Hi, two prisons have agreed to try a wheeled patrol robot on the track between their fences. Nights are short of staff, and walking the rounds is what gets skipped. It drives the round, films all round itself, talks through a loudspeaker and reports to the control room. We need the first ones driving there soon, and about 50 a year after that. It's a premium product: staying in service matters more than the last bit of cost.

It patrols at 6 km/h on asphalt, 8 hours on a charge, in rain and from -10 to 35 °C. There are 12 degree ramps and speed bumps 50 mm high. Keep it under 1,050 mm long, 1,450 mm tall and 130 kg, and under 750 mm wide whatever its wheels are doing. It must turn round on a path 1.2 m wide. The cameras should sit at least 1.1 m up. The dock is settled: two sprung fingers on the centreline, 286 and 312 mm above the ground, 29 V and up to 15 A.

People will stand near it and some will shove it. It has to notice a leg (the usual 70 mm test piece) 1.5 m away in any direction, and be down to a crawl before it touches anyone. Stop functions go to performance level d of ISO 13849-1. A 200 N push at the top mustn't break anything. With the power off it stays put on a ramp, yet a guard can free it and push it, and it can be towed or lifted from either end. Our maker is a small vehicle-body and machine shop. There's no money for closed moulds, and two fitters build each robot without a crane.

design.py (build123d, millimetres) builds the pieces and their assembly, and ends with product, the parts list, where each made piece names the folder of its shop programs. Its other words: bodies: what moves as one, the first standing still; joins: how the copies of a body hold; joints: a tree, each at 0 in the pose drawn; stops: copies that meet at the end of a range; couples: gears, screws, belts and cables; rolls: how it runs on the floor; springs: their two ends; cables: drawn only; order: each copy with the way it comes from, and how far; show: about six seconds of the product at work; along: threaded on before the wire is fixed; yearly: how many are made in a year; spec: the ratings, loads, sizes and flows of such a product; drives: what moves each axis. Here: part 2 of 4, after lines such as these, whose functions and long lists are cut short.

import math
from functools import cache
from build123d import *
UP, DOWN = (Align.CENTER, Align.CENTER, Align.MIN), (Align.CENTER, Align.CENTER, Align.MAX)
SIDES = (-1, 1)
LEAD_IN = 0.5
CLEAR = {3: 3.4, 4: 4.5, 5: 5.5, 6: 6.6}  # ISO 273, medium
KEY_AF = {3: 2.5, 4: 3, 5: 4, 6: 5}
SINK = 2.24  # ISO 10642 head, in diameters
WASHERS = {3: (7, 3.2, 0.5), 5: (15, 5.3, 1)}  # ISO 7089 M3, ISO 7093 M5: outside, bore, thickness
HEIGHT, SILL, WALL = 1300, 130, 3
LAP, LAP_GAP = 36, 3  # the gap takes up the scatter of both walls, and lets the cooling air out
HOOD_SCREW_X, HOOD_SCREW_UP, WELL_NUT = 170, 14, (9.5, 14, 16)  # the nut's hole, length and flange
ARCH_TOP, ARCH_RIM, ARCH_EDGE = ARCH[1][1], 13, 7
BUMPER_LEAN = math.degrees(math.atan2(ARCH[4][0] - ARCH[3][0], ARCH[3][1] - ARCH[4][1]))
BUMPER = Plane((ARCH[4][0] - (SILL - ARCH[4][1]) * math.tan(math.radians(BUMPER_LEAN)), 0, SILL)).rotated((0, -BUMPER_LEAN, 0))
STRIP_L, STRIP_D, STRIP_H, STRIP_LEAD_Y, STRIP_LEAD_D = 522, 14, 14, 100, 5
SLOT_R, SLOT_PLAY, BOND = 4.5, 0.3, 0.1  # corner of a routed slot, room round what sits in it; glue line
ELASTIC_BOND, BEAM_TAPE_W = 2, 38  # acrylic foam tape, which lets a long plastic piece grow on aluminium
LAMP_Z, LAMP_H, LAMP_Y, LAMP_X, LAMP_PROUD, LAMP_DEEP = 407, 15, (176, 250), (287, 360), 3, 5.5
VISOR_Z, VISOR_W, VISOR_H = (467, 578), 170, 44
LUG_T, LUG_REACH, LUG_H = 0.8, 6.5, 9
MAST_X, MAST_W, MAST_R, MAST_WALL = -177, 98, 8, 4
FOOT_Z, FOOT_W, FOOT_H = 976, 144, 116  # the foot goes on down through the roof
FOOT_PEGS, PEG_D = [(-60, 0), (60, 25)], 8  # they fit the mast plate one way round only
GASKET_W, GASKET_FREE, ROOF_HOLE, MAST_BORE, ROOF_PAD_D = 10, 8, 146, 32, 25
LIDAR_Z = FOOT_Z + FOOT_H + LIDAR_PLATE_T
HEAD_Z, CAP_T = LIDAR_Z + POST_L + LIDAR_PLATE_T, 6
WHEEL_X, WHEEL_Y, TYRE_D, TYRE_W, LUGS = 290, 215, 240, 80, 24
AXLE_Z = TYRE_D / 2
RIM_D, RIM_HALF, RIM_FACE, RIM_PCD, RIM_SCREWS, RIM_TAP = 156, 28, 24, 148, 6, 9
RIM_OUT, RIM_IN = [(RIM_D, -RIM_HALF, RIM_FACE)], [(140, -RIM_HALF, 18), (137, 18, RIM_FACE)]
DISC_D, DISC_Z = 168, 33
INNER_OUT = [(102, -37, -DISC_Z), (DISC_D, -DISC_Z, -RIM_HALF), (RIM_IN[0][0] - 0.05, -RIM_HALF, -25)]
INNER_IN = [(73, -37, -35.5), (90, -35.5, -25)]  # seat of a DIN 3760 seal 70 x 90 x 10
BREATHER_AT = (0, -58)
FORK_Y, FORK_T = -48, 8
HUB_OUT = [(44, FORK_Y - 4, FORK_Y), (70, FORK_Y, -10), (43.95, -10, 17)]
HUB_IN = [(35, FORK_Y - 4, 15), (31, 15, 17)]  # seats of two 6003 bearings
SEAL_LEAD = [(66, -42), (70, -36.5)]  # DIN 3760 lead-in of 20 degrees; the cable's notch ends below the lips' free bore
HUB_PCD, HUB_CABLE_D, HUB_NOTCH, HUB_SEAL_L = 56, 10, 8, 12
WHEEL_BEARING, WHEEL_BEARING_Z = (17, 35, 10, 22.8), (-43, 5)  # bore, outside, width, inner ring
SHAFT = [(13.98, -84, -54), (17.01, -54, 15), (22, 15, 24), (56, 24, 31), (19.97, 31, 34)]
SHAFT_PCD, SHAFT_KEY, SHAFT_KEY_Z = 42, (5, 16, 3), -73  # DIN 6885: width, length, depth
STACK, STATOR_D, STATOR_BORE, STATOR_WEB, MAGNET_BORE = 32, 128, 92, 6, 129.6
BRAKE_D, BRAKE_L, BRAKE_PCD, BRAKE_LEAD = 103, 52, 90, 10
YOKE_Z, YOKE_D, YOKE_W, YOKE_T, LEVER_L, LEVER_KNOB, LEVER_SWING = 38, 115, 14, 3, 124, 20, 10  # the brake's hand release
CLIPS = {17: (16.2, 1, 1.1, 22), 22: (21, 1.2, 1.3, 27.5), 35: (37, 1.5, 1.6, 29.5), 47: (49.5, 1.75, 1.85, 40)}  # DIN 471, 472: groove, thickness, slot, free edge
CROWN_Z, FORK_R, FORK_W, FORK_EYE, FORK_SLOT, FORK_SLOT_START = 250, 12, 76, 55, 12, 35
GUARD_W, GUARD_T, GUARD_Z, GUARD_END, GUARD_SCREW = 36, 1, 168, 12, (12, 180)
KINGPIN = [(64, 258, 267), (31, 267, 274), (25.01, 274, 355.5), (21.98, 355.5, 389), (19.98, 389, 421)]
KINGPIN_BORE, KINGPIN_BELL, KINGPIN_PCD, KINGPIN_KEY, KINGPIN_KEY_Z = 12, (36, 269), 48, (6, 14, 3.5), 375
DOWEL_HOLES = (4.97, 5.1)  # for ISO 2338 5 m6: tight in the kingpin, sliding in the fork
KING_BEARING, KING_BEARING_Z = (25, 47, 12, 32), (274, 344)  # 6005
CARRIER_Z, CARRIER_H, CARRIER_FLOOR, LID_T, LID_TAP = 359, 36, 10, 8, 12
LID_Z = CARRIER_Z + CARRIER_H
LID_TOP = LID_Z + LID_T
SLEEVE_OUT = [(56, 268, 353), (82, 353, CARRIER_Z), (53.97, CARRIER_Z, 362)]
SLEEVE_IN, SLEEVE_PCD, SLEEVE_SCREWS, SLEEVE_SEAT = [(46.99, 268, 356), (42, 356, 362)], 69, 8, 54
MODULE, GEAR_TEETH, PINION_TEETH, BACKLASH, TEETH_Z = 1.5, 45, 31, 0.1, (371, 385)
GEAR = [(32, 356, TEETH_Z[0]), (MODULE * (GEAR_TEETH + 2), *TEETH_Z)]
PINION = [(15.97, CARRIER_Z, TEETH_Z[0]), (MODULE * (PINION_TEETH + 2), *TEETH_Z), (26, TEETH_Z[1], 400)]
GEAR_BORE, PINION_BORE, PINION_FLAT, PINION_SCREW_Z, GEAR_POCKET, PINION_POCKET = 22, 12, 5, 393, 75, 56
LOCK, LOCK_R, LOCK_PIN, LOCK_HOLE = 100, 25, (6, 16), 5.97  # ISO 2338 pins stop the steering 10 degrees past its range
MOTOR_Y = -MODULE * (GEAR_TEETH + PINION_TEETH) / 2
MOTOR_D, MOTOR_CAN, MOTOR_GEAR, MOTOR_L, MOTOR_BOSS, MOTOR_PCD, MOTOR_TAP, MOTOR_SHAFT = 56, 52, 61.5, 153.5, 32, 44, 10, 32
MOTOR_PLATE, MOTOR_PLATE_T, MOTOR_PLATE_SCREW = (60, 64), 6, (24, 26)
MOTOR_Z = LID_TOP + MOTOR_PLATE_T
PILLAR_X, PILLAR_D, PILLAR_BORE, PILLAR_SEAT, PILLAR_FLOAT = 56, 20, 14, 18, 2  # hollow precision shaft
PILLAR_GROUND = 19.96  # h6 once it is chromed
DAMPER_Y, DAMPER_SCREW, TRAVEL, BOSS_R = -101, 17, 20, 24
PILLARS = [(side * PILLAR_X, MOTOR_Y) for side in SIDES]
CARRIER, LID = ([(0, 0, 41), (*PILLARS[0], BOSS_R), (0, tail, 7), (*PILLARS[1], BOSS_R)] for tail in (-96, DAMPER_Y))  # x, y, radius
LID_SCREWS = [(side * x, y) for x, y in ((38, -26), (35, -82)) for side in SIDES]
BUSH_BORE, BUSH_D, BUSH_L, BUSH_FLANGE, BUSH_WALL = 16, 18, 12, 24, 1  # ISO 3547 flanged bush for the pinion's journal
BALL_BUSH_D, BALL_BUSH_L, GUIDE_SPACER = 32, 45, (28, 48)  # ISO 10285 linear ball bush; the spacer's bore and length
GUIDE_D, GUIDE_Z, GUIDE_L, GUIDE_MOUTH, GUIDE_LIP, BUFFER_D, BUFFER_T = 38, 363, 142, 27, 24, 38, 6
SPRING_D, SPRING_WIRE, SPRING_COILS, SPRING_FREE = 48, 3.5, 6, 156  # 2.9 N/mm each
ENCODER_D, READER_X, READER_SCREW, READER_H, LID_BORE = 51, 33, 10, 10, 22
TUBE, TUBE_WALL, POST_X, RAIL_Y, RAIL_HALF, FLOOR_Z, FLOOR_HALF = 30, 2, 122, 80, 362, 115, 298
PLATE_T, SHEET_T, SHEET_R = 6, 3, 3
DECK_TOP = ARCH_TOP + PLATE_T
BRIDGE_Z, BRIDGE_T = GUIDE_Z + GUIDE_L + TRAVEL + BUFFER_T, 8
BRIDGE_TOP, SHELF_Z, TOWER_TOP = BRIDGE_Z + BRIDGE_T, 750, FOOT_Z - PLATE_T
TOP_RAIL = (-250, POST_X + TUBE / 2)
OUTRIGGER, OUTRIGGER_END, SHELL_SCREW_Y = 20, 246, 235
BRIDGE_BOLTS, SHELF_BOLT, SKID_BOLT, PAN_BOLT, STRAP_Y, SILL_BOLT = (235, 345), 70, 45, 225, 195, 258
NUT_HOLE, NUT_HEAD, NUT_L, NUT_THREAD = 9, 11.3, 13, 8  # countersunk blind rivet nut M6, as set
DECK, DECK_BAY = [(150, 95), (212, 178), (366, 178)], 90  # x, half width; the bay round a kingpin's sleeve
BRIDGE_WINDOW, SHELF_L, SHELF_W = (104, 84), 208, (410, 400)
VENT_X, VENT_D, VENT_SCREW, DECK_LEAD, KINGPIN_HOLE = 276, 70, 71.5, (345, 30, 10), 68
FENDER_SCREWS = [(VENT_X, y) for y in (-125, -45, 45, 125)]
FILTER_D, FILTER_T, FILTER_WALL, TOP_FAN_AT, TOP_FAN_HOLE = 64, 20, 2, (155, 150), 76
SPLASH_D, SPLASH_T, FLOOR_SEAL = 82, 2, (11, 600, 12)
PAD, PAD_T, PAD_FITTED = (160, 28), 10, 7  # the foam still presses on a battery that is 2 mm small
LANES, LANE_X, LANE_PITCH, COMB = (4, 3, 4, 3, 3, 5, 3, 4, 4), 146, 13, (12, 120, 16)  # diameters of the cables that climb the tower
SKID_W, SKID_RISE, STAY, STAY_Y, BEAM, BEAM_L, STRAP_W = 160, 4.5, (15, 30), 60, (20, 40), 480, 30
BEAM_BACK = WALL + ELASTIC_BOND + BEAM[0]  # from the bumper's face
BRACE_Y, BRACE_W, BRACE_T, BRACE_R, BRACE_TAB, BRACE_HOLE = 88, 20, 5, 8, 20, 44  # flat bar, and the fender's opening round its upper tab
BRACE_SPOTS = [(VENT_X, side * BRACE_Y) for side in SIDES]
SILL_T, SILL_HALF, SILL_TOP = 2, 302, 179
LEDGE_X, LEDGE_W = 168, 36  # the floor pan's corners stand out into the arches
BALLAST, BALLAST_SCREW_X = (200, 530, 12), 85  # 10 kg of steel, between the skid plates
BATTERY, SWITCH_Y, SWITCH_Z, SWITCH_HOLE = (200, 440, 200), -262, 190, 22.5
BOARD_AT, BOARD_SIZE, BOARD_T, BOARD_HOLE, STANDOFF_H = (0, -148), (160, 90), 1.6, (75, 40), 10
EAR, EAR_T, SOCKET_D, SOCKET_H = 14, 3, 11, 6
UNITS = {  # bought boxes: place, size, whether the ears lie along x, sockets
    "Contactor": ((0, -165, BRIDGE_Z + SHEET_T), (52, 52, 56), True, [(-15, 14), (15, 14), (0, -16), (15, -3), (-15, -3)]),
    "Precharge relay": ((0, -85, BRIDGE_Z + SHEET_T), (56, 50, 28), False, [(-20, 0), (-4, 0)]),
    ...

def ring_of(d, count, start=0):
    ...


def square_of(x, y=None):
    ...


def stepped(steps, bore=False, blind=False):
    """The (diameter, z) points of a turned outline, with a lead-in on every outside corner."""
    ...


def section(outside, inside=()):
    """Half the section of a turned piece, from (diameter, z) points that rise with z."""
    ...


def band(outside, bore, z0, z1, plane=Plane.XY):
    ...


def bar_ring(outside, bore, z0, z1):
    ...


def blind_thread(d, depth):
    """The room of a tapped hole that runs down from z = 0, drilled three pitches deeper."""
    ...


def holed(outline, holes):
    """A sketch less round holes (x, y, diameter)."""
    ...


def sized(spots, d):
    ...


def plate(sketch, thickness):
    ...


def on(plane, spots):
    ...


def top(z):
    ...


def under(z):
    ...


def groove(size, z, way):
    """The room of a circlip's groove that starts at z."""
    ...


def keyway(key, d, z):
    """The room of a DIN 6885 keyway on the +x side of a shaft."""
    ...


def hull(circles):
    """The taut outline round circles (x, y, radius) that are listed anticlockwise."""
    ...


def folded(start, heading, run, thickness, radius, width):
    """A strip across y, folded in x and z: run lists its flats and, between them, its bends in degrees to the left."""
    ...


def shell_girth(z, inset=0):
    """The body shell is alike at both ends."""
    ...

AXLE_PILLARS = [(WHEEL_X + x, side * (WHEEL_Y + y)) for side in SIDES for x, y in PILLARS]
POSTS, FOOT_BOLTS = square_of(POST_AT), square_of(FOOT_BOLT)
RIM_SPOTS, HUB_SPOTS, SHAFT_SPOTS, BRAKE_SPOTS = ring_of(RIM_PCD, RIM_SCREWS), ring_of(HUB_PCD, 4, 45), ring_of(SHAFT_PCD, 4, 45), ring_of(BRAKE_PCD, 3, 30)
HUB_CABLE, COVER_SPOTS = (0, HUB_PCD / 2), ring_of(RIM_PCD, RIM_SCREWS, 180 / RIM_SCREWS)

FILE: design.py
def make_inner_cover():
    with BuildPart() as cover:
        revolve(section(stepped(INNER_OUT), stepped(INNER_IN, True)), Axis.Z)
        with Locations(*on(under(-DISC_Z), RIM_SPOTS)):
            CounterSinkHole(CLEAR[4] / 2, SINK * 2, DISC_Z - RIM_HALF, 90)
        with Locations(BREATHER_AT):
            Hole(3)
    return cover.part


def make_breather():
    with BuildPart() as plug:
        Cylinder(3, 7, align=DOWN)
        with BuildSketch():
            RegularPolygon(5, 6, major_radius=False)
        extrude(amount=4)
        Cylinder(1, 7, align=DOWN, mode=Mode.SUBTRACT)
    return plug.part


def hub_notch_sketch():
    with BuildSketch(top(FORK_Y)) as notch:
        SlotCenterPoint((0, HUB_CABLE[1] + HUB_CABLE_D), HUB_CABLE, HUB_CABLE_D)
    return notch.sketch


HUB_OUTLINE = stepped([HUB_OUT[0], (SEAL_LEAD[0][0], FORK_Y, SEAL_LEAD[0][1])])[:-2] + SEAL_LEAD + stepped(HUB_OUT[1:])[2:]


def make_stator_hub():
    with BuildPart() as hub:
        revolve(section(HUB_OUTLINE, stepped(HUB_IN, True)), Axis.Z)
        add(groove(35, WHEEL_BEARING_Z[0], -1), mode=Mode.SUBTRACT)
        with Locations(*HUB_SPOTS):
            Hole(3)
        with Locations(HUB_CABLE):
            Hole(HUB_CABLE_D / 2)
        extrude(hub_notch_sketch(), amount=HUB_NOTCH, mode=Mode.SUBTRACT)
    return hub.part


def make_wheel_shaft():
    with BuildPart() as shaft:
        revolve(section(stepped(SHAFT)), Axis.Z)
        add(groove(17, WHEEL_BEARING_Z[0], -1), mode=Mode.SUBTRACT)
        add(keyway(SHAFT_KEY, 14, SHAFT_KEY_Z), mode=Mode.SUBTRACT)
        with Locations(*SHAFT_SPOTS):
            Hole(3)
    return shaft.part


def spacer_size(bearing, places):
    """Outside, bore and length of the tube between the inner rings of two bearings."""
    return bearing[0] + 5, bearing[0] + 0.2, places[1] - places[0] - bearing[2]


def make_wheel_spacer():
    outside, bore, length = spacer_size(WHEEL_BEARING, WHEEL_BEARING_Z)
    return bar_ring(outside, bore, 0, length)


def make_wheel_stator():
    web = HUB_OUT[1][2]
    with BuildPart() as stator:
        add(band(STATOR_D, STATOR_BORE, -STACK / 2, STACK / 2))
        with PolarLocations(STATOR_D / 2, 27):
            Box(6, 2.5, STACK, mode=Mode.SUBTRACT)  # slot mouths
        add(band(STATOR_BORE + 1, HUB_OUT[0][0], web, web + STATOR_WEB))
        with Locations(*HUB_SPOTS):
            Hole(CLEAR[6] / 2)
        with Locations(HUB_CABLE):
            Hole(HUB_CABLE_D / 2 - 1)
        with Locations((0, 35.5, 6)):
            Box(20, 23, 6, align=UP)  # terminal and sensor board
    return stator.part


def make_wheel_winding():
    with BuildPart() as coils:
        for way in SIDES:
            add(band(STATOR_D - 6, STATOR_BORE + 6, *sorted((way * STACK / 2, way * (STACK / 2 + 6)))))
            with Locations((0, 0, way * (STACK / 2 + 6))):
                with PolarLocations(STATOR_D / 2 - 9, 27):
                    Box(16, 1.5, 8, mode=Mode.SUBTRACT)
    return coils.part


def make_magnet_ring():
    half = RIM_IN[0][2]
    with BuildPart() as ring:
        add(bar_ring(RIM_IN[0][0] - 0.06, MAGNET_BORE, -half, half))
        with PolarLocations(MAGNET_BORE / 2, 30):
            Box(5, 1, 2 * half, mode=Mode.SUBTRACT)  # between the magnets
    return ring.part


def make_wheel_seal():
    r, wide = HUB_OUT[1][0] / 2, 10
    ring = [(0.93, 0), (1, 0.1), (1, 0.9), (0.93, 1), (0.76, 1), (0.72, 0.95), (0.72, 0.28)]
    lip = [(0.3, 0.28), (0.25, 0.42), (0.3, 0.56), (0.3, 0.76), (0.36, 0.8), (0.36, 0.88), (0.3, 0.95), (0.23, 0.95), (0, 0.72), (0.205, 0.28), (0.22, 0)]
    with BuildPart() as seal:
        with BuildSketch(Plane.XZ):
            with BuildLine():
                Polyline(*[(r + a * wide, b * wide) for a, b in ring + lip], close=True)
            make_face()
            with Locations((r + 0.34 * wide, 0.66 * wide)):
                Circle(0.07 * wide)  # garter spring
            Polygon(*[(r + a * wide, b * wide) for a, b in ((0.25, 0.02), (0.25, 0.2), (0, 0.1), (0, 0.04))], align=None)  # dust lip
        revolve(axis=Axis.Z)
    return seal.part


def make_brake_body():
    """Flange plate, and a closed housing with the armature, its springs and the coil."""
    with BuildPart() as brake:
        Cylinder(BRAKE_D / 2, BRAKE_L, align=UP)
        chamfer(brake.edges().group_by(Axis.Z)[-1], 1)
        add([band(31, 0, 0, BRAKE_L - 4), band(80, 0, 7, 14.2), band(BRAKE_D + 1, BRAKE_D - 1, 6.5, 7)], mode=Mode.SUBTRACT)
        with Locations(*[(x, -y) for x, y in BRAKE_SPOTS]):
            Hole(2.65)
        with Locations(*[Pos(side * (BRAKE_D / 2 - 1), 0, YOKE_Z) * Rot(0, side * 90, 0) for side in SIDES]):
            Cylinder(3, (YOKE_D - BRAKE_D) / 2 + 2, align=UP)  # the yoke's pivots
        for swing, side in ((0, 1), (LEVER_SWING, -1)):
            with Locations(Pos(0, 0, YOKE_Z) * Rot(swing, 0, 0) * Pos(0, 5 - YOKE_D / 2, side * (YOKE_W + 5) / 2)):
                Box(10, 10, 5)  # its stops
    return brake.part


def make_brake_lever():
    """Pulled toward the tyre from the arch, it lifts the armature, opens the coil's circuit and latches there."""
    with BuildPart() as lever:
        add(band(YOKE_D, YOKE_D - 2 * YOKE_T, YOKE_Z - YOKE_W / 2, YOKE_Z + YOKE_W / 2))
        split(bisect_by=Plane.XZ)
        with Locations(*[Pos(side * (YOKE_D - YOKE_T) / 2, 0, YOKE_Z) * Rot(0, 90, 0) for side in SIDES]):
            Cylinder(YOKE_W / 2 + 1, YOKE_T + 1)
            Cylinder(3.05, YOKE_T + 1, mode=Mode.SUBTRACT)
        with Locations(Pos(0, 1 - YOKE_D / 2, YOKE_Z) * Rot(90, 0, 0)):
            Cylinder(3, LEVER_L - YOKE_D / 2, align=UP)
        with Locations((0, -LEVER_L, YOKE_Z)):
            Sphere(LEVER_KNOB / 2)
    return lever.part


def make_brake_rotor():
    with BuildPart() as rotor:
        add([band(79, 14, 7.1, 14.1), band(30, 14, 7.1, 27)])
        with Locations((7, 0)):
            Box(4.6, SHAFT_KEY[0] + 0.04, 60, mode=Mode.SUBTRACT)
    return rotor.part


# ---- steering and suspension
AXLE = Plane((0, 0, AXLE_Z), x_dir=(-1, 0, 0), z_dir=(0, 1, 0))
KINGPIN_SPOTS, SLEEVE_SPOTS = ring_of(KINGPIN_PCD, 4, 45), ring_of(SLEEVE_PCD, SLEEVE_SCREWS, 180 / SLEEVE_SCREWS)
KINGPIN_DOWELS = ring_of(KINGPIN_PCD, 4)[:2]
LOCK_TURN = math.radians(LOCK) + 2 * math.asin(LOCK_PIN[0] / 2 / LOCK_R)
GEAR_PIN, LID_PINS = (0, LOCK_R), [(side * LOCK_R * math.sin(LOCK_TURN), LOCK_R * math.cos(LOCK_TURN)) for side in SIDES]
GUARD_SPOTS = [(side * GUARD_SCREW[0], GUARD_SCREW[1] - AXLE_Z) for side in SIDES]
MOTOR_SPOTS, MOTOR_PLATE_SPOTS = ([(x, y + MOTOR_Y) for x, y in spots] for spots in (ring_of(MOTOR_PCD, 4, 45), square_of(*MOTOR_PLATE_SCREW)))
READER_SPOTS = [(READER_X, side * READER_SCREW) for side in SIDES]
FORK_BACK = Plane((0, FORK_Y - FORK_T, AXLE_Z), x_dir=(-1, 0, 0), z_dir=(0, -1, 0))
FORK_LEG, FORK_CROWN = CROWN_Z - FORK_R - AXLE_Z, -FORK_Y - FORK_R  # flat lengths from the axle and from the kingpin to the bend


def fork_leg_sketch():
    """The fork's leg, with the axle at the origin and y upward."""
    knee = (FORK_W / 2, FORK_LEG - 25)
    turn = math.atan2(knee[1], knee[0]) - math.acos(FORK_EYE / math.hypot(*knee))
    x, y = FORK_EYE * math.cos(turn), FORK_EYE * math.sin(turn)
    with BuildSketch() as leg:
        with BuildLine():
            Polyline((x, y), knee, (knee[0], FORK_LEG), (-knee[0], FORK_LEG), (-knee[0], knee[1]), (-x, y))
            ThreePointArc((-x, y), (0, -FORK_EYE), (x, y))
        make_face()
        Circle(HUB_OUT[0][0] / 2 + 0.15, mode=Mode.SUBTRACT)
        SlotCenterPoint((0, FORK_LEG), (0, FORK_SLOT_START), FORK_SLOT, mode=Mode.SUBTRACT)
    return leg.sketch


def fork_crown_sketch():
    with BuildSketch() as crown:
        Rectangle(FORK_W, FORK_CROWN, align=(Align.CENTER, Align.MAX))
        with BuildLine():
            Line((-FORK_W / 2, 0), (FORK_W / 2, 0))
            CenterArc((0, 0), FORK_W / 2, 0, 180)
        make_face()
        Circle(FORK_SLOT / 2, mode=Mode.SUBTRACT)
        Rectangle(FORK_SLOT, FORK_CROWN, align=(Align.CENTER, Align.MAX), mode=Mode.SUBTRACT)
    return crown.sketch


def make_fork():
    """One bent plate from the kingpin round the tyre to the motor's hub; the cables lie in its slot."""
    with BuildPart() as fork:
        extrude(AXLE.offset(FORK_Y - FORK_T) * fork_leg_sketch(), amount=FORK_T, dir=(0, 1, 0))
        extrude(top(CROWN_Z) * fork_crown_sketch(), amount=FORK_T, dir=(0, 0, 1))
        with BuildSketch(top(CROWN_Z - FORK_R)):
            with Locations((0, FORK_Y - FORK_T / 2)):
                Rectangle(FORK_W, FORK_T)
                Rectangle(FORK_SLOT, FORK_T, mode=Mode.SUBTRACT)
        revolve(axis=Axis((0, -FORK_CROWN, CROWN_Z - FORK_R), (-1, 0, 0)), revolution_arc=90)
        with Locations(*on(FORK_BACK, HUB_SPOTS), *on(under(CROWN_Z), KINGPIN_SPOTS)):
            CounterSinkHole(CLEAR[6] / 2, SINK * 3, FORK_T, 90)
        with Locations(*on(AXLE.offset(FORK_Y), BRAKE_SPOTS)):
            Hole(2.5, FORK_T)
        with Locations(*on(AXLE.offset(FORK_Y), GUARD_SPOTS)):
            Hole(2, FORK_T)
        with Locations(*on(top(CROWN_Z + FORK_T), KINGPIN_DOWELS)):
            Hole(DOWEL_HOLES[1] / 2, FORK_T)
    return fork.part


GUARD_START, GUARD_RUN = (FORK_Y + GUARD_T, GUARD_Z), [CROWN_Z - FORK_R - GUARD_Z, -90, FORK_CROWN + GUARD_END]


def make_cable_guard():
    """Lines the fork and shuts its slot against what the tyre throws; x points outward."""
    with BuildPart() as guard:
        add(folded(GUARD_START, 90, GUARD_RUN, GUARD_T, FORK_R - GUARD_T, GUARD_W))
        with Locations(*on(Plane.YZ.offset(GUARD_START[0]), [(side * GUARD_SCREW[0], GUARD_SCREW[1]) for side in SIDES])):
            Hole(CLEAR[4] / 2, GUARD_T)
    return guard.part


KINGPIN_IN = [(KINGPIN_BELL[0], KINGPIN[0][1]), (KINGPIN_BORE, KINGPIN_BELL[1]), (KINGPIN_BORE, KINGPIN[-1][2] - 1), (KINGPIN_BORE + 2, KINGPIN[-1][2])]


def make_kingpin():
    with BuildPart() as pin:
        revolve(section(stepped(KINGPIN), KINGPIN_IN), Axis.Z)
        add(groove(22, TEETH_Z[1], 1), mode=Mode.SUBTRACT)
        add(keyway(KINGPIN_KEY, GEAR_BORE, KINGPIN_KEY_Z), mode=Mode.SUBTRACT)
        with Locations(*on(top(KINGPIN[0][2]), KINGPIN_SPOTS)):
            Hole(3)
        with Locations(*on(top(KINGPIN[0][2]), KINGPIN_DOWELS)):
            Hole(DOWEL_HOLES[0] / 2)
    return pin.part


def make_kingpin_spacer():
    outside, bore, length = spacer_size(KING_BEARING, KING_BEARING_Z)
    return bar_ring(outside, bore, 0, length)


def make_kingpin_sleeve():
    with BuildPart() as sleeve:
        revolve(section(stepped(SLEEVE_OUT), stepped(SLEEVE_IN, True)), Axis.Z)
        add(groove(47, KING_BEARING_Z[0], -1), mode=Mode.SUBTRACT)
        with Locations(*on(under(SLEEVE_OUT[1][1]), SLEEVE_SPOTS)):
            CounterSinkHole(CLEAR[5] / 2, SINK * 2.5, 8, 90)
    return sleeve.part


def teeth_sketch(teeth):
    """Involute teeth of 20 degrees, one of them centred on +x."""
    pitch, angle = MODULE * teeth / 2, math.radians(20)
    base, root, tip = pitch * math.cos(angle), pitch - 1.25 * MODULE, pitch + MODULE
    involute = lambda a: math.tan(a) - a
    half = lambda r: (math.pi * MODULE / 2 - BACKLASH) / (2 * pitch) + involute(angle) - involute(math.acos(min(base / r, 1)))
    spot = lambda r, a: (r * math.cos(a), r * math.sin(a))
    foot, step, edges = root + 0.3 * MODULE, math.tau / teeth, []
    for mid in (k * step for k in range(teeth)):
        for way in SIDES:
            edges.append(Edge.make_three_point_arc(*(spot(r, mid + way * half(r)) for r in (foot, pitch, tip))))
        edges.append(Edge.make_three_point_arc(*(spot(tip, mid + way * half(tip)) for way in (-1, 0, 1))))
        edges.append(Edge.make_three_point_arc(spot(foot, mid + half(foot)), spot(root, mid + step / 2), spot(foot, mid + step - half(foot))))
    return Face(Wire(edges))


def make_steering_gear():
    with BuildPart() as gear:
        extrude(top(GEAR[0][1]) * teeth_sketch(GEAR_TEETH), amount=TEETH_Z[1] - GEAR[0][1], dir=(0, 0, 1))
        revolve(section(stepped(GEAR), stepped([(GEAR_BORE, GEAR[0][1], TEETH_Z[1])], True)), Axis.Z, mode=Mode.INTERSECT)
        with Locations((GEAR_BORE / 2, 0, TEETH_Z[0])):
            Box(5.6, KINGPIN_KEY[0], 60, mode=Mode.SUBTRACT)  # DIN 6885 keyway
        with Locations((*GEAR_PIN, TEETH_Z[1])):
            Hole(LOCK_HOLE / 2)
    return gear.part


PINION_IN = [(2 * PINION_FLAT, PINION[0][1]), (2 * PINION_FLAT, PINION[-1][2] - 1.5), (PINION_BORE + 1, PINION[-1][2])]


def pinion_bore_sketch():
    """The bore takes the torque on the flat of the motor's shaft."""
    with BuildSketch() as bore:
        Circle(PINION_BORE / 2 + 0.015)
        with Locations((PINION_FLAT + 0.02, 0)):
            Rectangle(PINION_BORE, PINION_BORE, align=(Align.MIN, Align.CENTER), mode=Mode.SUBTRACT)
    return bore.sketch


def make_pinion():
    """Its journal runs in the carrier's floor, and so spares the gearbox most of the tooth load."""
    bottom, length = PINION[0][1], PINION[-1][2] - PINION[0][1]
    with BuildPart() as pinion:
        extrude(top(bottom) * teeth_sketch(PINION_TEETH), amount=length, dir=(0, 0, 1))
        revolve(section(stepped(PINION), PINION_IN), Axis.Z, mode=Mode.INTERSECT)
        extrude(top(bottom) * pinion_bore_sketch(), amount=length, dir=(0, 0, 1), mode=Mode.SUBTRACT)
        with Locations(Plane.YZ * Pos(0, PINION_SCREW_Z)):
            Cylinder(2.5, PINION[-1][0], align=UP, mode=Mode.SUBTRACT)
    return pinion.part


def gear_pocket_sketch():
    with BuildSketch() as pocket:
        for y, turn, d in ((0, -90, GEAR_POCKET), (MOTOR_Y, 90, PINION_POCKET)):
            with Locations(Pos(0, y) * Rot(0, 0, turn)):
                Circle(d / 2)
        fillet(pocket.vertices(), 4)
    return pocket.sketch


LID_THREAD = blind_thread(5, LID_TAP)


def make_carrier():
    """The gear case, packed with grease, which slides on the pillars and carries the kingpin's sleeve."""
    with BuildPart() as carrier:
        extrude(top(CARRIER_Z) * hull(CARRIER), amount=CARRIER_H, dir=(0, 0, 1))
        extrude(top(CARRIER_Z + CARRIER_FLOOR) * gear_pocket_sketch(), amount=CARRIER_H, dir=(0, 0, 1), mode=Mode.SUBTRACT)
        with Locations((0, 0, CARRIER_Z)):
            Hole(SLEEVE_SEAT / 2)
        with Locations(*on(top(LID_Z), PILLARS)):
            CounterBoreHole(GUIDE_LIP / 2, GUIDE_D / 2, LID_Z - GUIDE_Z)
            Cone(GUIDE_D / 2, GUIDE_D / 2 + LEAD_IN, LEAD_IN, align=DOWN, mode=Mode.SUBTRACT)
        with Locations((0, MOTOR_Y, CARRIER_Z + CARRIER_FLOOR)):
            CounterSinkHole(BUSH_D / 2, BUSH_D / 2 + BUSH_WALL, CARRIER_FLOOR, 90)
        with Locations(*on(top(CARRIER_Z + CARRIER_FLOOR), SLEEVE_SPOTS)):
            Hole(2.5, CARRIER_FLOOR)
        with Locations(*on(top(LID_Z), LID_SCREWS)):
            add(LID_THREAD, mode=Mode.SUBTRACT)
    return carrier.part


LID_OPENINGS, LID_SEATS = [(0, 0, LID_BORE), (0, MOTOR_Y, PINION_POCKET)], [(x, y, GUIDE_D + 0.1) for x, y in PILLARS]
LID_TAPS = [(0, DAMPER_Y, 6)] + [(x, y, 3) for x, y in READER_SPOTS] + [(x, y, 5) for x, y in MOTOR_PLATE_SPOTS]


def make_carrier_lid():
    """The two guides locate it on the carrier."""
    return plate(holed(hull(LID), [*LID_OPENINGS, *LID_SEATS, *LID_TAPS, *sized(LID_SCREWS, CLEAR[5]), *sized(LID_PINS, LOCK_HOLE)]), LID_T)


def motor_plate_sketch():
    with BuildSketch() as outline:
        with Locations((0, MOTOR_Y)):
            RectangleRounded(*MOTOR_PLATE, 6)
        Circle(ENCODER_D / 2 + 2, mode=Mode.SUBTRACT)
    return holed(outline.sketch, [(0, MOTOR_Y, MOTOR_BOSS + 0.4)])


def make_motor_plate():
    """Motor and pinion lift out on it through the bridge; the pinion's journal centres it before its screws are tightened."""
    return plate(holed(motor_plate_sketch(), sized(MOTOR_SPOTS + MOTOR_PLATE_SPOTS, CLEAR[5])), MOTOR_PLATE_T)


def make_steering_gearbox():
    """The shaft points to +z."""
    with BuildPart() as box:
        Cylinder(MOTOR_D / 2, MOTOR_GEAR, align=DOWN)
        chamfer(box.edges(), 0.4)
        with BuildSketch(top(-MOTOR_TAP - 1), top(2 - MOTOR_GEAR)):
            Circle(MOTOR_D / 2)
            Circle(MOTOR_D / 2 - 0.4, mode=Mode.SUBTRACT)
        extrude(amount=0.5, mode=Mode.SUBTRACT)  # joints of front cover, ring gear and motor flange
        Cylinder(MOTOR_BOSS / 2, 4, align=UP)
        with PolarLocations(MOTOR_PCD / 2, 4, 45):
            Cylinder(2.5, 2 * MOTOR_TAP, mode=Mode.SUBTRACT)
        Cylinder(PINION_BORE / 2 + 0.1, 2 * MOTOR_TAP, mode=Mode.SUBTRACT)
    return box.part


def make_steering_motor():
    can = MOTOR_L - MOTOR_GEAR
    with BuildPart() as motor:
        with Locations((0, 0, -MOTOR_GEAR)):
            Cylinder(MOTOR_CAN / 2, can, align=DOWN)
        fillet(motor.edges().group_by(Axis.Z)[0], MOTOR_CAN * 0.03)
        with Locations((0, 0, can * 0.45 - MOTOR_L)):
            Cylinder(MOTOR_CAN / 2 + 0.08, can * 0.6)  # flux ring
        with Locations((0, 0, -MOTOR_L)):
            Cylinder(MOTOR_CAN * 0.16, 2, align=DOWN)  # rear bearing
        with Locations(*[(side * MOTOR_CAN * 0.33, 0, -MOTOR_L - 2.5) for side in SIDES]):
            Box(0.5, MOTOR_CAN * 0.09, 7)  # terminals
    return motor.part


def make_steering_motor_shaft():
    with BuildPart() as shaft:
        with Locations((0, 0, MOTOR_SHAFT)):
            Cylinder(PINION_BORE / 2, MOTOR_SHAFT + MOTOR_TAP, align=DOWN)
        chamfer(shaft.edges().group_by(Axis.Z)[-1], 0.4)
        with Locations((PINION_FLAT + PINION_BORE / 2, 0, MOTOR_SHAFT)):
            Box(PINION_BORE, PINION_BORE, 25, align=DOWN, mode=Mode.SUBTRACT)  # the flat
    return shaft.part


def make_encoder_ring():
    with BuildPart() as ring:
        add([band(ENCODER_D, 20, 1, READER_H), band(32, 20, READER_H, 18)])
        with Locations(Plane.YZ * Pos(0, 14)):
            Cylinder(2, 20, align=UP, mode=Mode.SUBTRACT)
    return ring.part


def make_encoder_reader():
    with BuildPart() as reader:
        with Locations((READER_X, 0)):
            Box(2 * READER_X - ENCODER_D - 0.6, 2 * READER_SCREW + 8, READER_H, align=UP)
        with Locations(*READER_SPOTS):
            Hole(CLEAR[3] / 2)
    return reader.part


PILLAR_L = BRIDGE_Z - DECK_TOP - PILLAR_FLOAT

def pillar_outline(d):
    spigot = PILLAR_SEAT - 0.05
    return stepped([(spigot, LEAD_IN - PLATE_T, 0), (d, 0, PILLAR_L), (spigot, PILLAR_L, BRIDGE_TOP - DECK_TOP)])


def make_pillar():
    """Its foot is bonded in the deck. Its head slides in the bridge, so that the frame's errors of height don't bend it."""
    outline = pillar_outline(PILLAR_GROUND)
    with BuildPart() as pillar:
        revolve(section(outline, stepped([(PILLAR_BORE, outline[0][1], outline[-1][1])], True)), Axis.Z)
    return pillar.part


GUIDE_STACK = (0, BALL_BUSH_L, BALL_BUSH_L + GUIDE_SPACER[1])  # bush, spacer, bush
GUIDE_DEPTH = GUIDE_STACK[2] + BALL_BUSH_L + 0.2
GUIDE_OUT = stepped([(GUIDE_D - 0.03, 0, GUIDE_L)])
GUIDE_IN = stepped([(BALL_BUSH_D, 0, GUIDE_DEPTH), (GUIDE_MOUTH, GUIDE_DEPTH, GUIDE_L)], True)
GUIDE_SPACER_OUT, GUIDE_SPACER_IN = stepped([(BALL_BUSH_D - 0.2, 0, GUIDE_SPACER[1])]), stepped([(GUIDE_SPACER[0], 0, GUIDE_SPACER[1])], True)


def make_guide():
    """Holds two ball bushes apart, which take the moment of the wheel's forces; its lip meets the bump buffer."""
    with BuildPart() as guide:
        revolve(section(GUIDE_OUT, GUIDE_IN), Axis.Z)
    return guide.part


def make_guide_spacer():
    with BuildPart() as spacer:
        revolve(section(GUIDE_SPACER_OUT, GUIDE_SPACER_IN), Axis.Z)
    return spacer.part


def make_ball_bush():
    return bar_ring(BALL_BUSH_D - 0.03, PILLAR_D, 0, BALL_BUSH_L)


def make_bush():
    end = BUSH_WALL - BUSH_L
    outside = [(BUSH_D - 0.44, end), (BUSH_D, end + 0.6), (BUSH_D, 0), (BUSH_FLANGE, 0), (BUSH_FLANGE, BUSH_WALL)]
    with BuildPart() as bush:
        revolve(section(outside, [(BUSH_BORE, end), (BUSH_BORE, BUSH_WALL)]), Axis.Z)
        fillet(bush.edges().group_by(Axis.Z)[-1].sort_by(SortBy.RADIUS)[0], 0.9 * BUSH_WALL)
        Box(0.24, BUSH_FLANGE, 3 * BUSH_L, align=(Align.CENTER, Align.MAX, Align.CENTER), mode=Mode.SUBTRACT)  # the joint
    return bush.part


def make_buffer():
    return band(BUFFER_D, PILLAR_D + 0.4, 0, BUFFER_T)


def make_spring():
    return band(SPRING_D, SPRING_D - 2 * SPRING_WIRE, 0, BRIDGE_Z - LID_TOP)


def make_damper_body():
    with BuildPart() as body:
        with BuildSketch():
            SlotCenterToCenter(2 * DAMPER_SCREW, 14)
        extrude(amount=EAR_T)
        Cylinder(10, 68, align=UP)
        Cylinder(4.05, 62, align=UP, mode=Mode.SUBTRACT)
        with Locations(*[(side * DAMPER_SCREW, 0) for side in SIDES]):
            Hole(CLEAR[4] / 2)
    return body.part


def make_damper_rod():
    with BuildPart() as rod:
        Cylinder(4, BRIDGE_TOP - LID_TOP + 36, align=UP)
        Cylinder(3, 7, align=DOWN)
    return rod.part


# ---- frame
def tube(length, holes, size, nuts=()):
    """Tube of size (x, y) along z, drilled across x at holes (y, z, diameter); nuts (z, side) are seats for rivet nuts in one wall."""
    with BuildPart() as cut:
        with BuildSketch():
            Rectangle(*size)
            Rectangle(*(side - 2 * TUBE_WALL for side in size), mode=Mode.SUBTRACT)
        extrude(amount=length)
        for y, z, d in holes:
            with Locations(Plane.YZ * Pos(y, z)):
                Cylinder(d / 2, size[0], mode=Mode.SUBTRACT)
        for z, side in nuts:
            with Locations(Plane((side * size[0] / 2, 0, z), z_dir=(side, 0, 0))):
                CounterSinkHole(NUT_HOLE / 2, NUT_HEAD / 2, 2 * TUBE_WALL, 90)
    return cut.part


def seats(half, places, wall=1):
    return [(half + side * at, wall) for at in places for side in SIDES]


WELD_VENT, SQUARE = [(0, 25, 4)], (TUBE, TUBE)
SHELF_RAIL_L, OUTRIGGER_L = 2 * POST_X - TUBE, OUTRIGGER_END - RAIL_Y - TUBE / 2
TUBES = {  # length, holes, size, rivet nuts
    "Floor tube": (2 * FLOOR_HALF, [], SQUARE, seats(FLOOR_HALF, (SKID_BOLT, PAN_BOLT), -1) + seats(FLOOR_HALF, (STRAP_Y, SILL_BOLT))),
    "Leg": (DECK_TOP - FLOOR_Z - TUBE, WELD_VENT, SQUARE),
    "Lower rail": (2 * RAIL_HALF, [], SQUARE),
    "Strut": (BRIDGE_Z - DECK_TOP - 2 * TUBE, WELD_VENT, SQUARE),
    "Upper rail": (2 * RAIL_HALF, [], SQUARE, seats(RAIL_HALF, (SHELF_BOLT, *BRIDGE_BOLTS))),
    "Tower post": (TOWER_TOP - TUBE - BRIDGE_Z, WELD_VENT, SQUARE),
    "Shelf rail": (SHELF_RAIL_L, [], SQUARE, seats(SHELF_RAIL_L / 2, (SHELF_BOLT,))),
    "Top rail": (TOP_RAIL[1] - TOP_RAIL[0], [], SQUARE),
    "Cross tube": (2 * RAIL_Y - TUBE, WELD_VENT, SQUARE),
    "Outrigger": (OUTRIGGER_L, [(0, OUTRIGGER_L - OUTRIGGER_END + SHELL_SCREW_Y, 7)], (OUTRIGGER, OUTRIGGER)),
}


def make_floor_tube():
    return tube(*TUBES["Floor tube"])


def make_leg():
    return tube(*TUBES["Leg"])


def make_lower_rail():
    return tube(*TUBES["Lower rail"])


def make_strut():
    return tube(*TUBES["Strut"])


def make_upper_rail():
    return tube(*TUBES["Upper rail"])


def make_tower_post():
    return tube(*TUBES["Tower post"])


def make_shelf_rail():
    return tube(*TUBES["Shelf rail"])


def make_top_rail():
    return tube(*TUBES["Top rail"])


def make_cross_tube():
    return tube(*TUBES["Cross tube"])


def make_outrigger():
    return tube(*TUBES["Outrigger"])


VENT_SPOTS = [(VENT_X + x, y) for x, y in square_of(VENT_SCREW / 2)]
DAMPER_SPOTS = [(WHEEL_X + x, y) for x, y in square_of(DAMPER_SCREW, WHEEL_Y + DAMPER_Y)]
BRIDGE_SPOTS = [(x, side * RAIL_Y) for x in BRIDGE_BOLTS for side in SIDES]
SHELF_SPOTS = square_of(SHELF_BOLT, RAIL_Y)
SKID_SPOTS, PAN_SPOTS, STRAP_SPOTS, SILL_SPOTS = (square_of(POST_X, y) for y in (SKID_BOLT, PAN_BOLT, STRAP_Y, SILL_BOLT))
BALLAST_SPOTS = square_of(BALLAST_SCREW_X, PAN_BOLT)
TOP_FAN_SPOTS = [(TOP_FAN_AT[0] + x, TOP_FAN_AT[1] + y) for x, y in square_of(VENT_SCREW / 2)]
BOARD_SPOTS = [(BOARD_AT[0] + x, BOARD_AT[1] + y) for x, y in square_of(*BOARD_HOLE)]
POWER_UNITS = ("Contactor", "Precharge relay", "Fuse block", "Safety controller", "Converter")
SHELF_UNITS, DRIVE_UNITS = ("Computer", "Router", "Navigation unit"), ("Wheel drive", "Steering drive")
CLINCH_HOLE = 5.4


def ear_spots(*names):
    spots = []
    for (x, y, _), (long, wide, _), along_x, _ in map(UNITS.get, names):
        spots += [(x + side * (long + EAR) / 2, y) if along_x else (x, y + side * (wide + EAR) / 2) for side in SIDES]
    return spots


DECK_TAPS = sized(FENDER_SCREWS + BRACE_SPOTS, 5) + sized(VENT_SPOTS, 4)


def grille_sketch():
    with BuildSketch() as slots:
        for k in range(-2, 3):
            with Locations((0, 11 * k)):
                SlotOverall(FILTER_D - 2 - 6 * k * k, 8)
    return slots.sketch


def deck_sketch():
    with BuildSketch() as deck:
        Polygon(*[(x, -y) for x, y in DECK], *DECK[::-1], align=None)
        fillet(deck.vertices(), 10)
        with Locations(*[(WHEEL_X, side * WHEEL_Y) for side in SIDES]):
            Circle(DECK_BAY / 2, mode=Mode.SUBTRACT)
        with Locations((VENT_X, 0)):
            add(grille_sketch(), mode=Mode.SUBTRACT)  # for the loudspeaker or the fan
    return holed(deck.sketch, [DECK_LEAD])


def make_deck():
    """The pillars' seats are reamed after welding, in the jig that reams the bridge's."""
    return plate(holed(deck_sketch(), DECK_TAPS + sized(AXLE_PILLARS, PILLAR_SEAT)), PLATE_T)


BRIDGE_TAPS = sized(DAMPER_SPOTS + ear_spots(*DRIVE_UNITS), 4)


def bridge_sketch():
    with BuildSketch() as bridge:
        with Locations((WHEEL_X, 0)):
            RectangleRounded(2 * (PILLAR_X + BOSS_R), 2 * (WHEEL_Y + MOTOR_Y + BOSS_R), BOSS_R)
            RectangleRounded(*BRIDGE_WINDOW, 12, mode=Mode.SUBTRACT)
        with Locations(*[(WHEEL_X, side * (WHEEL_Y + MOTOR_Y)) for side in SIDES]):  # the steering motors rise through these
            RectangleRounded(MOTOR_PLATE[0] + 4, MOTOR_PLATE[1] + 4, 8, mode=Mode.SUBTRACT)
    return holed(bridge.sketch, sized(BRIDGE_SPOTS, CLEAR[6]) + [(WHEEL_X, side * (WHEEL_Y + DAMPER_Y), 10) for side in SIDES])


def make_bridge():
    return plate(holed(bridge_sketch(), BRIDGE_TAPS + sized(AXLE_PILLARS, PILLAR_SEAT)), BRIDGE_T)


def panel(long, wide):
    with BuildSketch() as sheet:
        RectangleRounded(long, wide, 8)
    return sheet.sketch


def mast_plate_sketch():
    holes = [(0, 0, MAST_BORE), *sized(FOOT_BOLTS, CLEAR[6]), *sized(FOOT_PEGS, PEG_D + 0.4)]
    return holed(panel(2 * (MAST_X - TOP_RAIL[0]), 2 * RAIL_Y + 10), holes)


def make_mast_plate():
    return plate(mast_plate_sketch(), PLATE_T)


def floor_pan_sketch():
    """Closed; water drains through the gaps along the sills."""
    half = SILL_HALF - SILL_T - 1
    with BuildSketch() as pan:
        Rectangle(2 * POST_X + TUBE, 2 * half)
        with Locations(*[(0, side * (half - LEDGE_W / 2)) for side in SIDES]):
            Rectangle(2 * LEDGE_X, LEDGE_W)
        fillet(pan.vertices(), 8)
    return holed(pan.sketch, sized(SKID_SPOTS + PAN_SPOTS, CLEAR[6]))


def make_floor_pan():
    with BuildPart() as pan:
        add(plate(floor_pan_sketch(), SHEET_T))
        with Locations(*on(top(SHEET_T), BALLAST_SPOTS)):
            CounterSinkHole(CLEAR[4] / 2, SINK * 2, counter_sink_angle=90)
    return pan.part


def make_ballast():
    """Hangs under the floor pan, and keeps a push at the mast from tipping the robot so soon."""
    return plate(holed(panel(*BALLAST[:2]), sized(BALLAST_SPOTS, 4)), BALLAST[2])


def power_shelf_sketch():
    return holed(panel(SHELF_L, SHELF_W[0]), sized(SHELF_SPOTS, CLEAR[6]) + sized(ear_spots(*POWER_UNITS), CLINCH_HOLE))


def make_power_shelf():
    return plate(power_shelf_sketch(), SHEET_T)


def computer_shelf_sketch():
    reach = SHELF_W[1] / 2 - TOP_FAN_AT[1]
    with BuildSketch() as shelf:
        Rectangle(SHELF_L, SHELF_W[1])
        with Locations((0, TOP_FAN_AT[1])):
            Rectangle(TOP_FAN_AT[0] + reach, 2 * reach, align=(Align.MIN, Align.CENTER))  # a wing for the fan
        fillet(shelf.vertices(), 8)
    clinched = sized(ear_spots(*SHELF_UNITS) + TOP_FAN_SPOTS, CLINCH_HOLE)
    return holed(shelf.sketch, [*sized(SHELF_SPOTS, CLEAR[6]), *clinched, *sized(BOARD_SPOTS, CLEAR[3]), (*TOP_FAN_AT, TOP_FAN_HOLE)])


def make_computer_shelf():
    return plate(computer_shelf_sketch(), SHEET_T)


SKID_START = (POST_X - TUBE / 2, FLOOR_Z - 2 * SHEET_T)
RAMP = Plane((POST_X + TUBE / 2 + BOND, 0, FLOOR_Z - SHEET_T)).rotated((0, -SKID_RISE, 0))  # the skid plate's upper face, from its bend on
RAMP_L = round(-(BUMPER.to_local_coords(RAMP.origin).X + BEAM_BACK) / math.cos(math.radians(SKID_RISE - BUMPER_LEAN)), 1)
SKID_RUN = [TUBE, SKID_RISE, RAMP_L - 0.5]
STAY_L = RAMP_L - round(STAY[0] / 2 * math.tan(math.radians(SKID_RISE)), 1)
BEAM_TUBE = (BEAM_L, [((BEAM[1] - STRIP_H) / 2, BEAM_L / 2 + STRIP_LEAD_Y, STRIP_LEAD_D)], BEAM)


def make_skid_plate():
    with BuildPart() as skid:
        add(folded(SKID_START, 0, SKID_RUN, SHEET_T, SHEET_R, SKID_W))
        with Locations(*on(top(SKID_START[1] + SHEET_T), SKID_SPOTS[2:])):
            Hole(CLEAR[6] / 2, SHEET_T)
    return skid.part


def make_bumper_stay():
    """Its mitred end butts on the floor tube, so that a blow doesn't shear the skid plate's bolts."""
    with BuildPart() as stay:
        with Locations((0, 0, -TUBE_WALL)):
            add(tube(STAY_L + TUBE_WALL, [], STAY))
        split(bisect_by=Plane.XY.rotated((0, -SKID_RISE, 0)))
    return stay.part


def make_bumper_beam():
    """Backs the safety edge. The robot is lifted and towed by it."""
    return tube(*BEAM_TUBE)


def make_beam_tape():
    """Its outer liner is drawn out once the bumper is bolted on, and the fender is then pressed onto it."""
    with BuildPart() as tape:
        with BuildSketch():
            Rectangle(BEAM_TAPE_W, BEAM_L)
            with Locations(((BEAM[1] - STRIP_H) / 2, STRIP_LEAD_Y)):
                Circle(STRIP_LEAD_D / 2, mode=Mode.SUBTRACT)
        extrude(amount=ELASTIC_BOND)
    return tape.part


BRACE_START = (VENT_X - BRACE_TAB / 2, ARCH_TOP - BRACE_T)


def brace_run():
    """A tab under the deck, a slope, and a tab on the beam."""
    upper = Vector(BRACE_START[0] + BRACE_TAB, 0, BRACE_START[1] - BRACE_R)  # centres of the two bends
    lower = BUMPER.from_local_coords((-BEAM_BACK, 0, BEAM[1] + BRACE_T + BRACE_R))
    span, across = lower - upper, 2 * BRACE_R + BRACE_T
    slope = math.sqrt(span.length**2 - across**2)
    fall = math.degrees(math.atan2(across, slope) - math.atan2(span.Z, span.X))
    return [BRACE_TAB, -fall, slope, fall + BUMPER_LEAN, BRACE_TAB]


def make_bumper_brace():
    """Props the beam against the deck when the robot is lifted by it."""
    with BuildPart() as brace:
        add(folded(BRACE_START, 0, brace_run(), BRACE_T, BRACE_R, BRACE_W))
        with Locations((VENT_X, 0, ARCH_TOP)):
            Hole(CLEAR[5] / 2, BRACE_T)
    return brace.part


SILL_START = (BATTERY[1] / 2 + PAD_FITTED, SILL_TOP)
SILL_RUN = [SILL_TOP - FLOOR_Z - TUBE - 2 * SILL_T, 90, SILL_HALF - SILL_START[0] - 4 * SILL_T, -90, TUBE + SHEET_T - SILL_T]


def make_sill():
    """Its inner flange stops the battery's end, and the outer one shuts the bay's side; x points outward."""
    with BuildPart() as sill:
        add(folded(SILL_START, -90, SILL_RUN, SILL_T, SILL_T, 2 * POST_X + TUBE))
        with Locations(*[(SILL_BOLT, side * POST_X) for side in SIDES]):
            Hole(CLEAR[6] / 2)
    return sill.part


def make_floor_seal():
    """Drawn free; the fender's wall squeezes it by a quarter."""
    with BuildPart() as seal:
        Box(*FLOOR_SEAL, align=(Align.MIN, Align.CENTER, Align.MAX))
    return seal.part


STRAP_START = (-POST_X - TUBE / 2, FLOOR_Z + TUBE)
STRAP_HALF = BATTERY[0] / 2 + 0.5
STRAP_FOOT, STRAP_LEG = -STRAP_START[0] - STRAP_HALF - SHEET_T - SHEET_R, BATTERY[2] + PAD_FITTED - TUBE - SHEET_T - 2 * SHEET_R
STRAP_RUN = [STRAP_FOOT, 90, STRAP_LEG, -90, 2 * (STRAP_HALF - SHEET_R), -90, STRAP_LEG, 90, STRAP_FOOT]


def make_battery_strap():
    with BuildPart() as strap:
        add(folded(STRAP_START, 0, STRAP_RUN, SHEET_T, SHEET_R, STRAP_W))
        with Locations(*[(side * POST_X, 0, STRAP_START[1] + SHEET_T) for side in SIDES]):
            Hole(CLEAR[6] / 2, SHEET_T)
    return strap.part


def make_battery_pad():
    with BuildPart() as pad:
        with BuildSketch():
            RectangleRounded(*PAD, 2)
        extrude(amount=PAD_T)
    return pad.part


# ---- electrics
BATTERY_POLES, POLE_D, POLE_H = {"plus": (55, -140), "minus": (-55, -140), "charge": (70, 140)}, 18, 10  # inboard of the straps
BATTERY_BUS = (30, -8)  # its CAN socket
FUSE_POLE, FUSE_W, FUSE_H = Pos(*BATTERY_POLES["plus"], BATTERY[2] + POLE_H), 24, 22


def make_battery():
    with BuildPart() as battery:
        Box(*BATTERY, align=UP)
        fillet(battery.edges().group_by(Axis.Z)[-1] + battery.edges().filter_by(Axis.Z), 6)
        with Locations(*on(top(BATTERY[2]), BATTERY_POLES.values())):
            Cylinder(POLE_D / 2, POLE_H, align=UP)
        with Locations((*BATTERY_BUS, BATTERY[2])):
            Cylinder(SOCKET_D / 2, POLE_H, align=UP)
        with Locations(FUSE_POLE):
            Hole(3, POLE_H)
    return battery.part


def make_main_fuse():
    with BuildPart() as fuse:
        Box(FUSE_W, FUSE_W, FUSE_H, align=UP)
        Hole(CLEAR[6] / 2)
    return fuse.part


def make_fuse_cover():
    """Grips the top of the main fuse and covers its screw."""
    with BuildPart() as cover:
        with Locations((0, 0, FUSE_H - 5)):
            Box(FUSE_W + 3, FUSE_W + 3, 15, align=UP)
            Box(FUSE_W - 0.4, FUSE_W - 0.4, 13, align=UP, mode=Mode.SUBTRACT)
        fillet(cover.edges().group_by(Axis.Z)[-1], 2)
    return cover.part


def make_pole_boot():
    outside = [(POLE_D + 4, 0), (POLE_D + 4, POLE_H + 4), (14, 2 * POLE_H + 4)]
    with BuildPart() as boot:
        revolve(section(outside, [(POLE_D - 0.4, 0), (POLE_D - 0.4, POLE_H + 2), (10, 2 * POLE_H + 4)]), Axis.Z)
    return boot.part


def make_main_switch():
    """Its key is reached in the rear left arch, in front of the tyre."""
    with BuildPart() as switch:
        revolve(section([(20, -20), (20, -8), (22, -8), (22, WALL), (50, WALL), (50, 42)]), Axis.Z)
        with Locations(*[(side * 8, 0, -8) for side in SIDES]):
            Box(10, 20, 12, align=DOWN, mode=Mode.SUBTRACT)
        with Locations(*[(side * 13, 0, 42) for side in SIDES]):
            Cylinder(8, POLE_H, align=UP)  # insulated terminals
    return switch.part


def boxed(name, fins=0):
    """A bought unit in its case, with two ears and its sockets."""
    (x, y, _), (long, wide, high), along_x, sockets = UNITS[name]
    with BuildPart() as unit:
        Box(long, wide, high, align=UP)
        fillet(unit.edges().filter_by(Axis.Z), 3)
        Box(*((long + 2 * EAR, wide / 2) if along_x else (long / 2, wide + 2 * EAR)), EAR_T, align=UP)
        with Locations(*[(u - x, v - y) for u, v in ear_spots(name)]):
            Hole(CLEAR[4] / 2)
        if fins:
            with Locations((0, 0, high)):
                with GridLocations(9, 1, fins, 1):
                    Box(5, wide, 14, align=DOWN, mode=Mode.SUBTRACT)
        with Locations(*on(top(high), sockets)):
            Cylinder(SOCKET_D / 2, SOCKET_H, align=UP)
    return unit.part


def make_router():
    with BuildPart() as router:
        add(boxed("Router"))
        with Locations(*on(top(UNITS["Router"][1][2]), [(x, 18) for x in (-28, 0, 28)])):
            Cone(5, 3.5, 90, align=UP)  # LTE and Wi-Fi aerials
    return router.part


def make_vehicle_board():
    with BuildPart() as board:
        with BuildSketch():
            RectangleRounded(*BOARD_SIZE, 3)
            with Locations(*square_of(*BOARD_HOLE)):
                Circle(1.6, mode=Mode.SUBTRACT)
        extrude(amount=BOARD_T)
    return board.part


def lane_y(lane):
    return (lane - (len(LANES) - 1) / 2) * LANE_PITCH


COMB_X = POST_X + TUBE / 2 + ELASTIC_BOND


def make_cable_comb():
    """Each cable snaps into its own bore."""
    with BuildPart() as comb:
        with BuildSketch():
            Rectangle(*COMB[:2], align=(Align.MIN, Align.CENTER))
            for lane, d in enumerate(LANES):
                with Locations((LANE_X - COMB_X, lane_y(lane))):
                    Circle(d / 2, mode=Mode.SUBTRACT)
                    Rectangle(COMB[0], 0.8 * d, align=(Align.MIN, Align.CENTER), mode=Mode.SUBTRACT)
        extrude(amount=COMB[2] / 2, both=True)
    return comb.part


def make_comb_tape():
    with BuildPart() as tape:
        Box(ELASTIC_BOND, *COMB[1:], align=(Align.MAX, Align.CENTER, Align.CENTER))
    return tape.part


def make_loudspeaker():
    with BuildPart() as speaker:
        with BuildSketch():
            RectangleRounded(82, 82, 5)
        extrude(amount=EAR_T)
        revolve(section([(74, EAR_T), (44, 22), (52, 22), (52, 40)]), Axis.Z)
        Cone(34, 12, 16, align=UP, mode=Mode.SUBTRACT)
        with Locations(*square_of(VENT_SCREW / 2)):
            Hole(CLEAR[4] / 2)
    return speaker.part


def make_fan():
    with BuildPart() as fan:
        with BuildSketch():
            RectangleRounded(80, 80, 4)
            Circle(38.2, mode=Mode.SUBTRACT)
            with Locations(*square_of(VENT_SCREW / 2)):
                Circle(CLEAR[4] / 2, mode=Mode.SUBTRACT)
        extrude(amount=25)
        Cylinder(17.5, 23, align=UP)
        with PolarLocations(27.5, 4):
            Box(23, 4, 3, align=UP)  # struts
        with Locations((0, 0, 13)):
            with PolarLocations(26.5, 7):
                Box(20, 1.2, 18, rotation=(45, 0, 0))  # blades
    return fan.part


# ---- standard parts
def socketed(profile, d, af=None):
    """A screw from its outline, with a hexagon socket in its top."""
    with BuildPart() as screw:
        revolve(section(profile), Axis.Z)
        with BuildSketch(top(profile[-1][1])):
            RegularPolygon((af or KEY_AF[d]) / 2, 6, major_radius=False)
        extrude(amount=-0.4 * d, mode=Mode.SUBTRACT)
    return screw.part


def tip(d, length):
    return [(0.8 * d, -length), (d, 0.1 * d - length)]


@cache
def cap_screw(d, length):
    head = {3: 5.5, 4: 7, 5: 8.5, 6: 10}[d]
    return socketed([*tip(d, length), (d, 0), (head, 0), (head, 0.9 * d), (head - 0.16 * d, d)], d)


@cache
def sunk_screw(d, length):
    return socketed([*tip(d, length), (d, -(SINK - 1) * d / 2), (SINK * d, 0)], d, d / 2 + 0.5 + 0.5 * (d == 6))


@cache
def button_screw(d, length):
    head = {4: 7.6, 5: 9.5}[d]
    return socketed([*tip(d, length), (d, 0), (head, 0), (head, 0.08 * d), (0.9 * head, 0.22 * d), (0.9 * d, 0.55 * d)], d, d / 2 + 0.5)


@cache
def set_screw(d, length):
    return socketed([*tip(d, length), (d, 0)], d, d / 2)


@cache
def washer(d):
    return band(*WASHERS[d][:2], 0, WASHERS[d][2])


def cable_seal(hole, length, ways, collar=0):
    """A rubber plug below z = 0 that is pushed into a hole and grips the cables (x, diameter) that pass through it."""
    outside = [(hole - 0.5, -length), (hole + 1, 1.5 - length), (hole + 1, 0)]
    with BuildPart() as seal:
        revolve(section(outside + ([(hole + 4, 0), (hole + 4, collar)] if collar else [])), Axis.Z)
        for x, d in ways:
            with Locations((x, 0)):
                Hole(d / 2)
    return seal.part


def make_lug():
    """A ring terminal whose barrel is bent up at right angles."""
    with BuildPart() as lug:
        extrude(holed(hull([(0, 0, 3.5), (LUG_REACH, 0, 2.6)]), [(0, 0, 3.2)]), amount=LUG_T, dir=(0, 0, 1))
        with Locations((LUG_REACH, 0)):
            Cylinder(2.5, LUG_H, align=UP)
    return lug.part


def make_frame_nut():
    outside = [(NUT_HOLE - 0.1, -NUT_L), (NUT_HOLE - 0.1, (NUT_HOLE - 0.1 - NUT_HEAD) / 2), (NUT_HEAD, 0)]
    with BuildPart() as nut:
        revolve(section(outside, [(6, -NUT_L), (6, NUT_THREAD - NUT_L), (7, NUT_THREAD - NUT_L), (7, 0)]), Axis.Z)
    return nut.part


def make_standoff():
    with BuildPart() as standoff:
        Cylinder(3.25, STANDOFF_H, align=UP)
        chamfer(standoff.edges().filter_by(GeomType.CIRCLE), 0.44)
        with BuildSketch():
            RegularPolygon(2.75, 6, major_radius=False, rotation=30)
        extrude(amount=STANDOFF_H, mode=Mode.INTERSECT)
        Hole(1.5)
    return standoff.part


def make_panel_nut():
    with BuildPart() as nut:
        revolve(section([(29, 0), (29, 1.7), (24.5, 3)], [(22.4, 0), (22, 0.2), (22, 2.8), (22.4, 3)]), Axis.Z)
        with BuildSketch():
            RegularPolygon(12.5, 6, major_radius=False)
        extrude(amount=3, mode=Mode.INTERSECT)
    return nut.part


def parallel_key(key):
    with BuildPart() as bar:
        with BuildSketch():
            SlotOverall(key[1], key[0])
        extrude(amount=key[0])
        chamfer(bar.faces().sort_by(Axis.Z)[0].edges() + bar.faces().sort_by(Axis.Z)[-1].edges(), 0.3)
    return bar.part


def make_clinch_nut():
    with BuildPart() as nut:
        add([band(CLINCH_HOLE, 4, -0.9, 0), band(7.9, 4, 0, 2)])
    return nut.part


def make_rivet_nut():
    with BuildPart() as nut:
        revolve(section([(6.9, -12), (6.9, 0), (10, 0), (10, 1)], [(5, -12), (5, -6.5), (5.6, -6.5), (5.6, 1)]), Axis.Z)
    return nut.part


def make_well_nut():
    """Its flange fills the gap between shell and hood."""
    hole, length, flange = WELL_NUT
    outside = [(hole - 0.5, -length), (hole + 0.3, 1.5 - length), (hole + 0.3, 0), (flange, 0), (flange, LAP_GAP)]
    with BuildPart() as nut:
        revolve(section(outside, [(5, -length), (5, -length / 2), (5.4, -length / 2), (5.4, LAP_GAP)]), Axis.Z)
    return nut.part


def dowel_pin(d, length):
    with BuildPart() as dowel:
        revolve(section(stepped([(d, 0, length)])), Axis.Z)
    return dowel.part


def inner_ring(bearing):
    bore, _, wide, outside = bearing
    with BuildPart() as ring:
        revolve(section([(outside, 0), (outside, wide)], stepped([(bore, 0, wide)], True)), Axis.Z)
    return ring.part


def outer_ring(bearing):
    _, outside, wide, inner = bearing
    with BuildPart() as ring:
        revolve(section(stepped([(outside, 0, wide)]), [(inner + 0.5, 0), (inner + 0.5, wide)]), Axis.Z)
    return ring.part


def circlip(size):
    root, thick, _, edge = CLIPS[size]
    with BuildPart() as clip:
        add(band(max(root, edge), min(root, edge), 0, thick))
        Box(size / 6, size, 5, align=(Align.CENTER, Align.MAX, Align.CENTER), mode=Mode.SUBTRACT)
    return clip.part


def heat_insert(d, length):
    return band(d + 1, d, -length, 0)


# ---- places
def each(frames, places):
    return [frame * place for frame in frames for place in places]


def lifted(frames, *heights):
    return each(frames, [Pos(0, 0, z) for z in heights])


def lying(start, along, up=(0, 0, 1)):
    """The place of a tube that lies down, with its holes upright."""
    return Location(Plane(start, x_dir=up, z_dir=along))


def unit_place(name):
    return Pos(*UNITS[name][0])


def ears(*names):
    return [Pos(x, y, UNITS[name][0][2]) for name in names for x, y in ear_spots(name)]


FLIP, ALONG_X, ALONG_Y = Rot(180, 0, 0), (1, 0, 0), (0, 1, 0)
ENDS = [Rot(0, 0, 180), Location()]
WHEELS = dict(zip(("front left", "front right", "rear left", "rear right"), square_of(1)))
CORNERS = [Pos(end * WHEEL_X, side * WHEEL_Y) * Rot(0, 0, 90 - 90 * side) for end, side in WHEELS.values()]
AXLES, BACKS = each(CORNERS, [AXLE.location]), each(CORNERS, [FORK_BACK.location])
PILLAR_FEET = each(CORNERS, [Pos(*spot) for spot in PILLARS])
PINIONS = each(CORNERS, [Pos(0, MOTOR_Y) * Rot(0, 0, 90 + 90 / PINION_TEETH)])
MOTORS = each(CORNERS, [Pos(0, MOTOR_Y, MOTOR_Z) * FLIP])
TOWER = square_of(POST_X, RAIL_Y)
MAST, HEAD, LIDAR = Pos(MAST_X, 0, FOOT_Z), Pos(MAST_X, 0, HEAD_Z), Pos(MAST_X, 0, LIDAR_Z)
SETTLED = Pos(0, 0, BOND - SLOT_PLAY)  # lenses and visors rest on the lower edge of their slots, bedded in sealant
LAMPS = [SETTLED * Pos(0, 0, LAMP_Z) * Rot(0, 0, 90 - 90 * end) * Rot(90 - 90 * end * side, 0, 0) for end, side in WHEELS.values()]
VISORS = [SETTLED * end * Pos(shell_girth(z)[k], 0, z) for k, (end, z) in enumerate(zip(ENDS, VISOR_Z))]
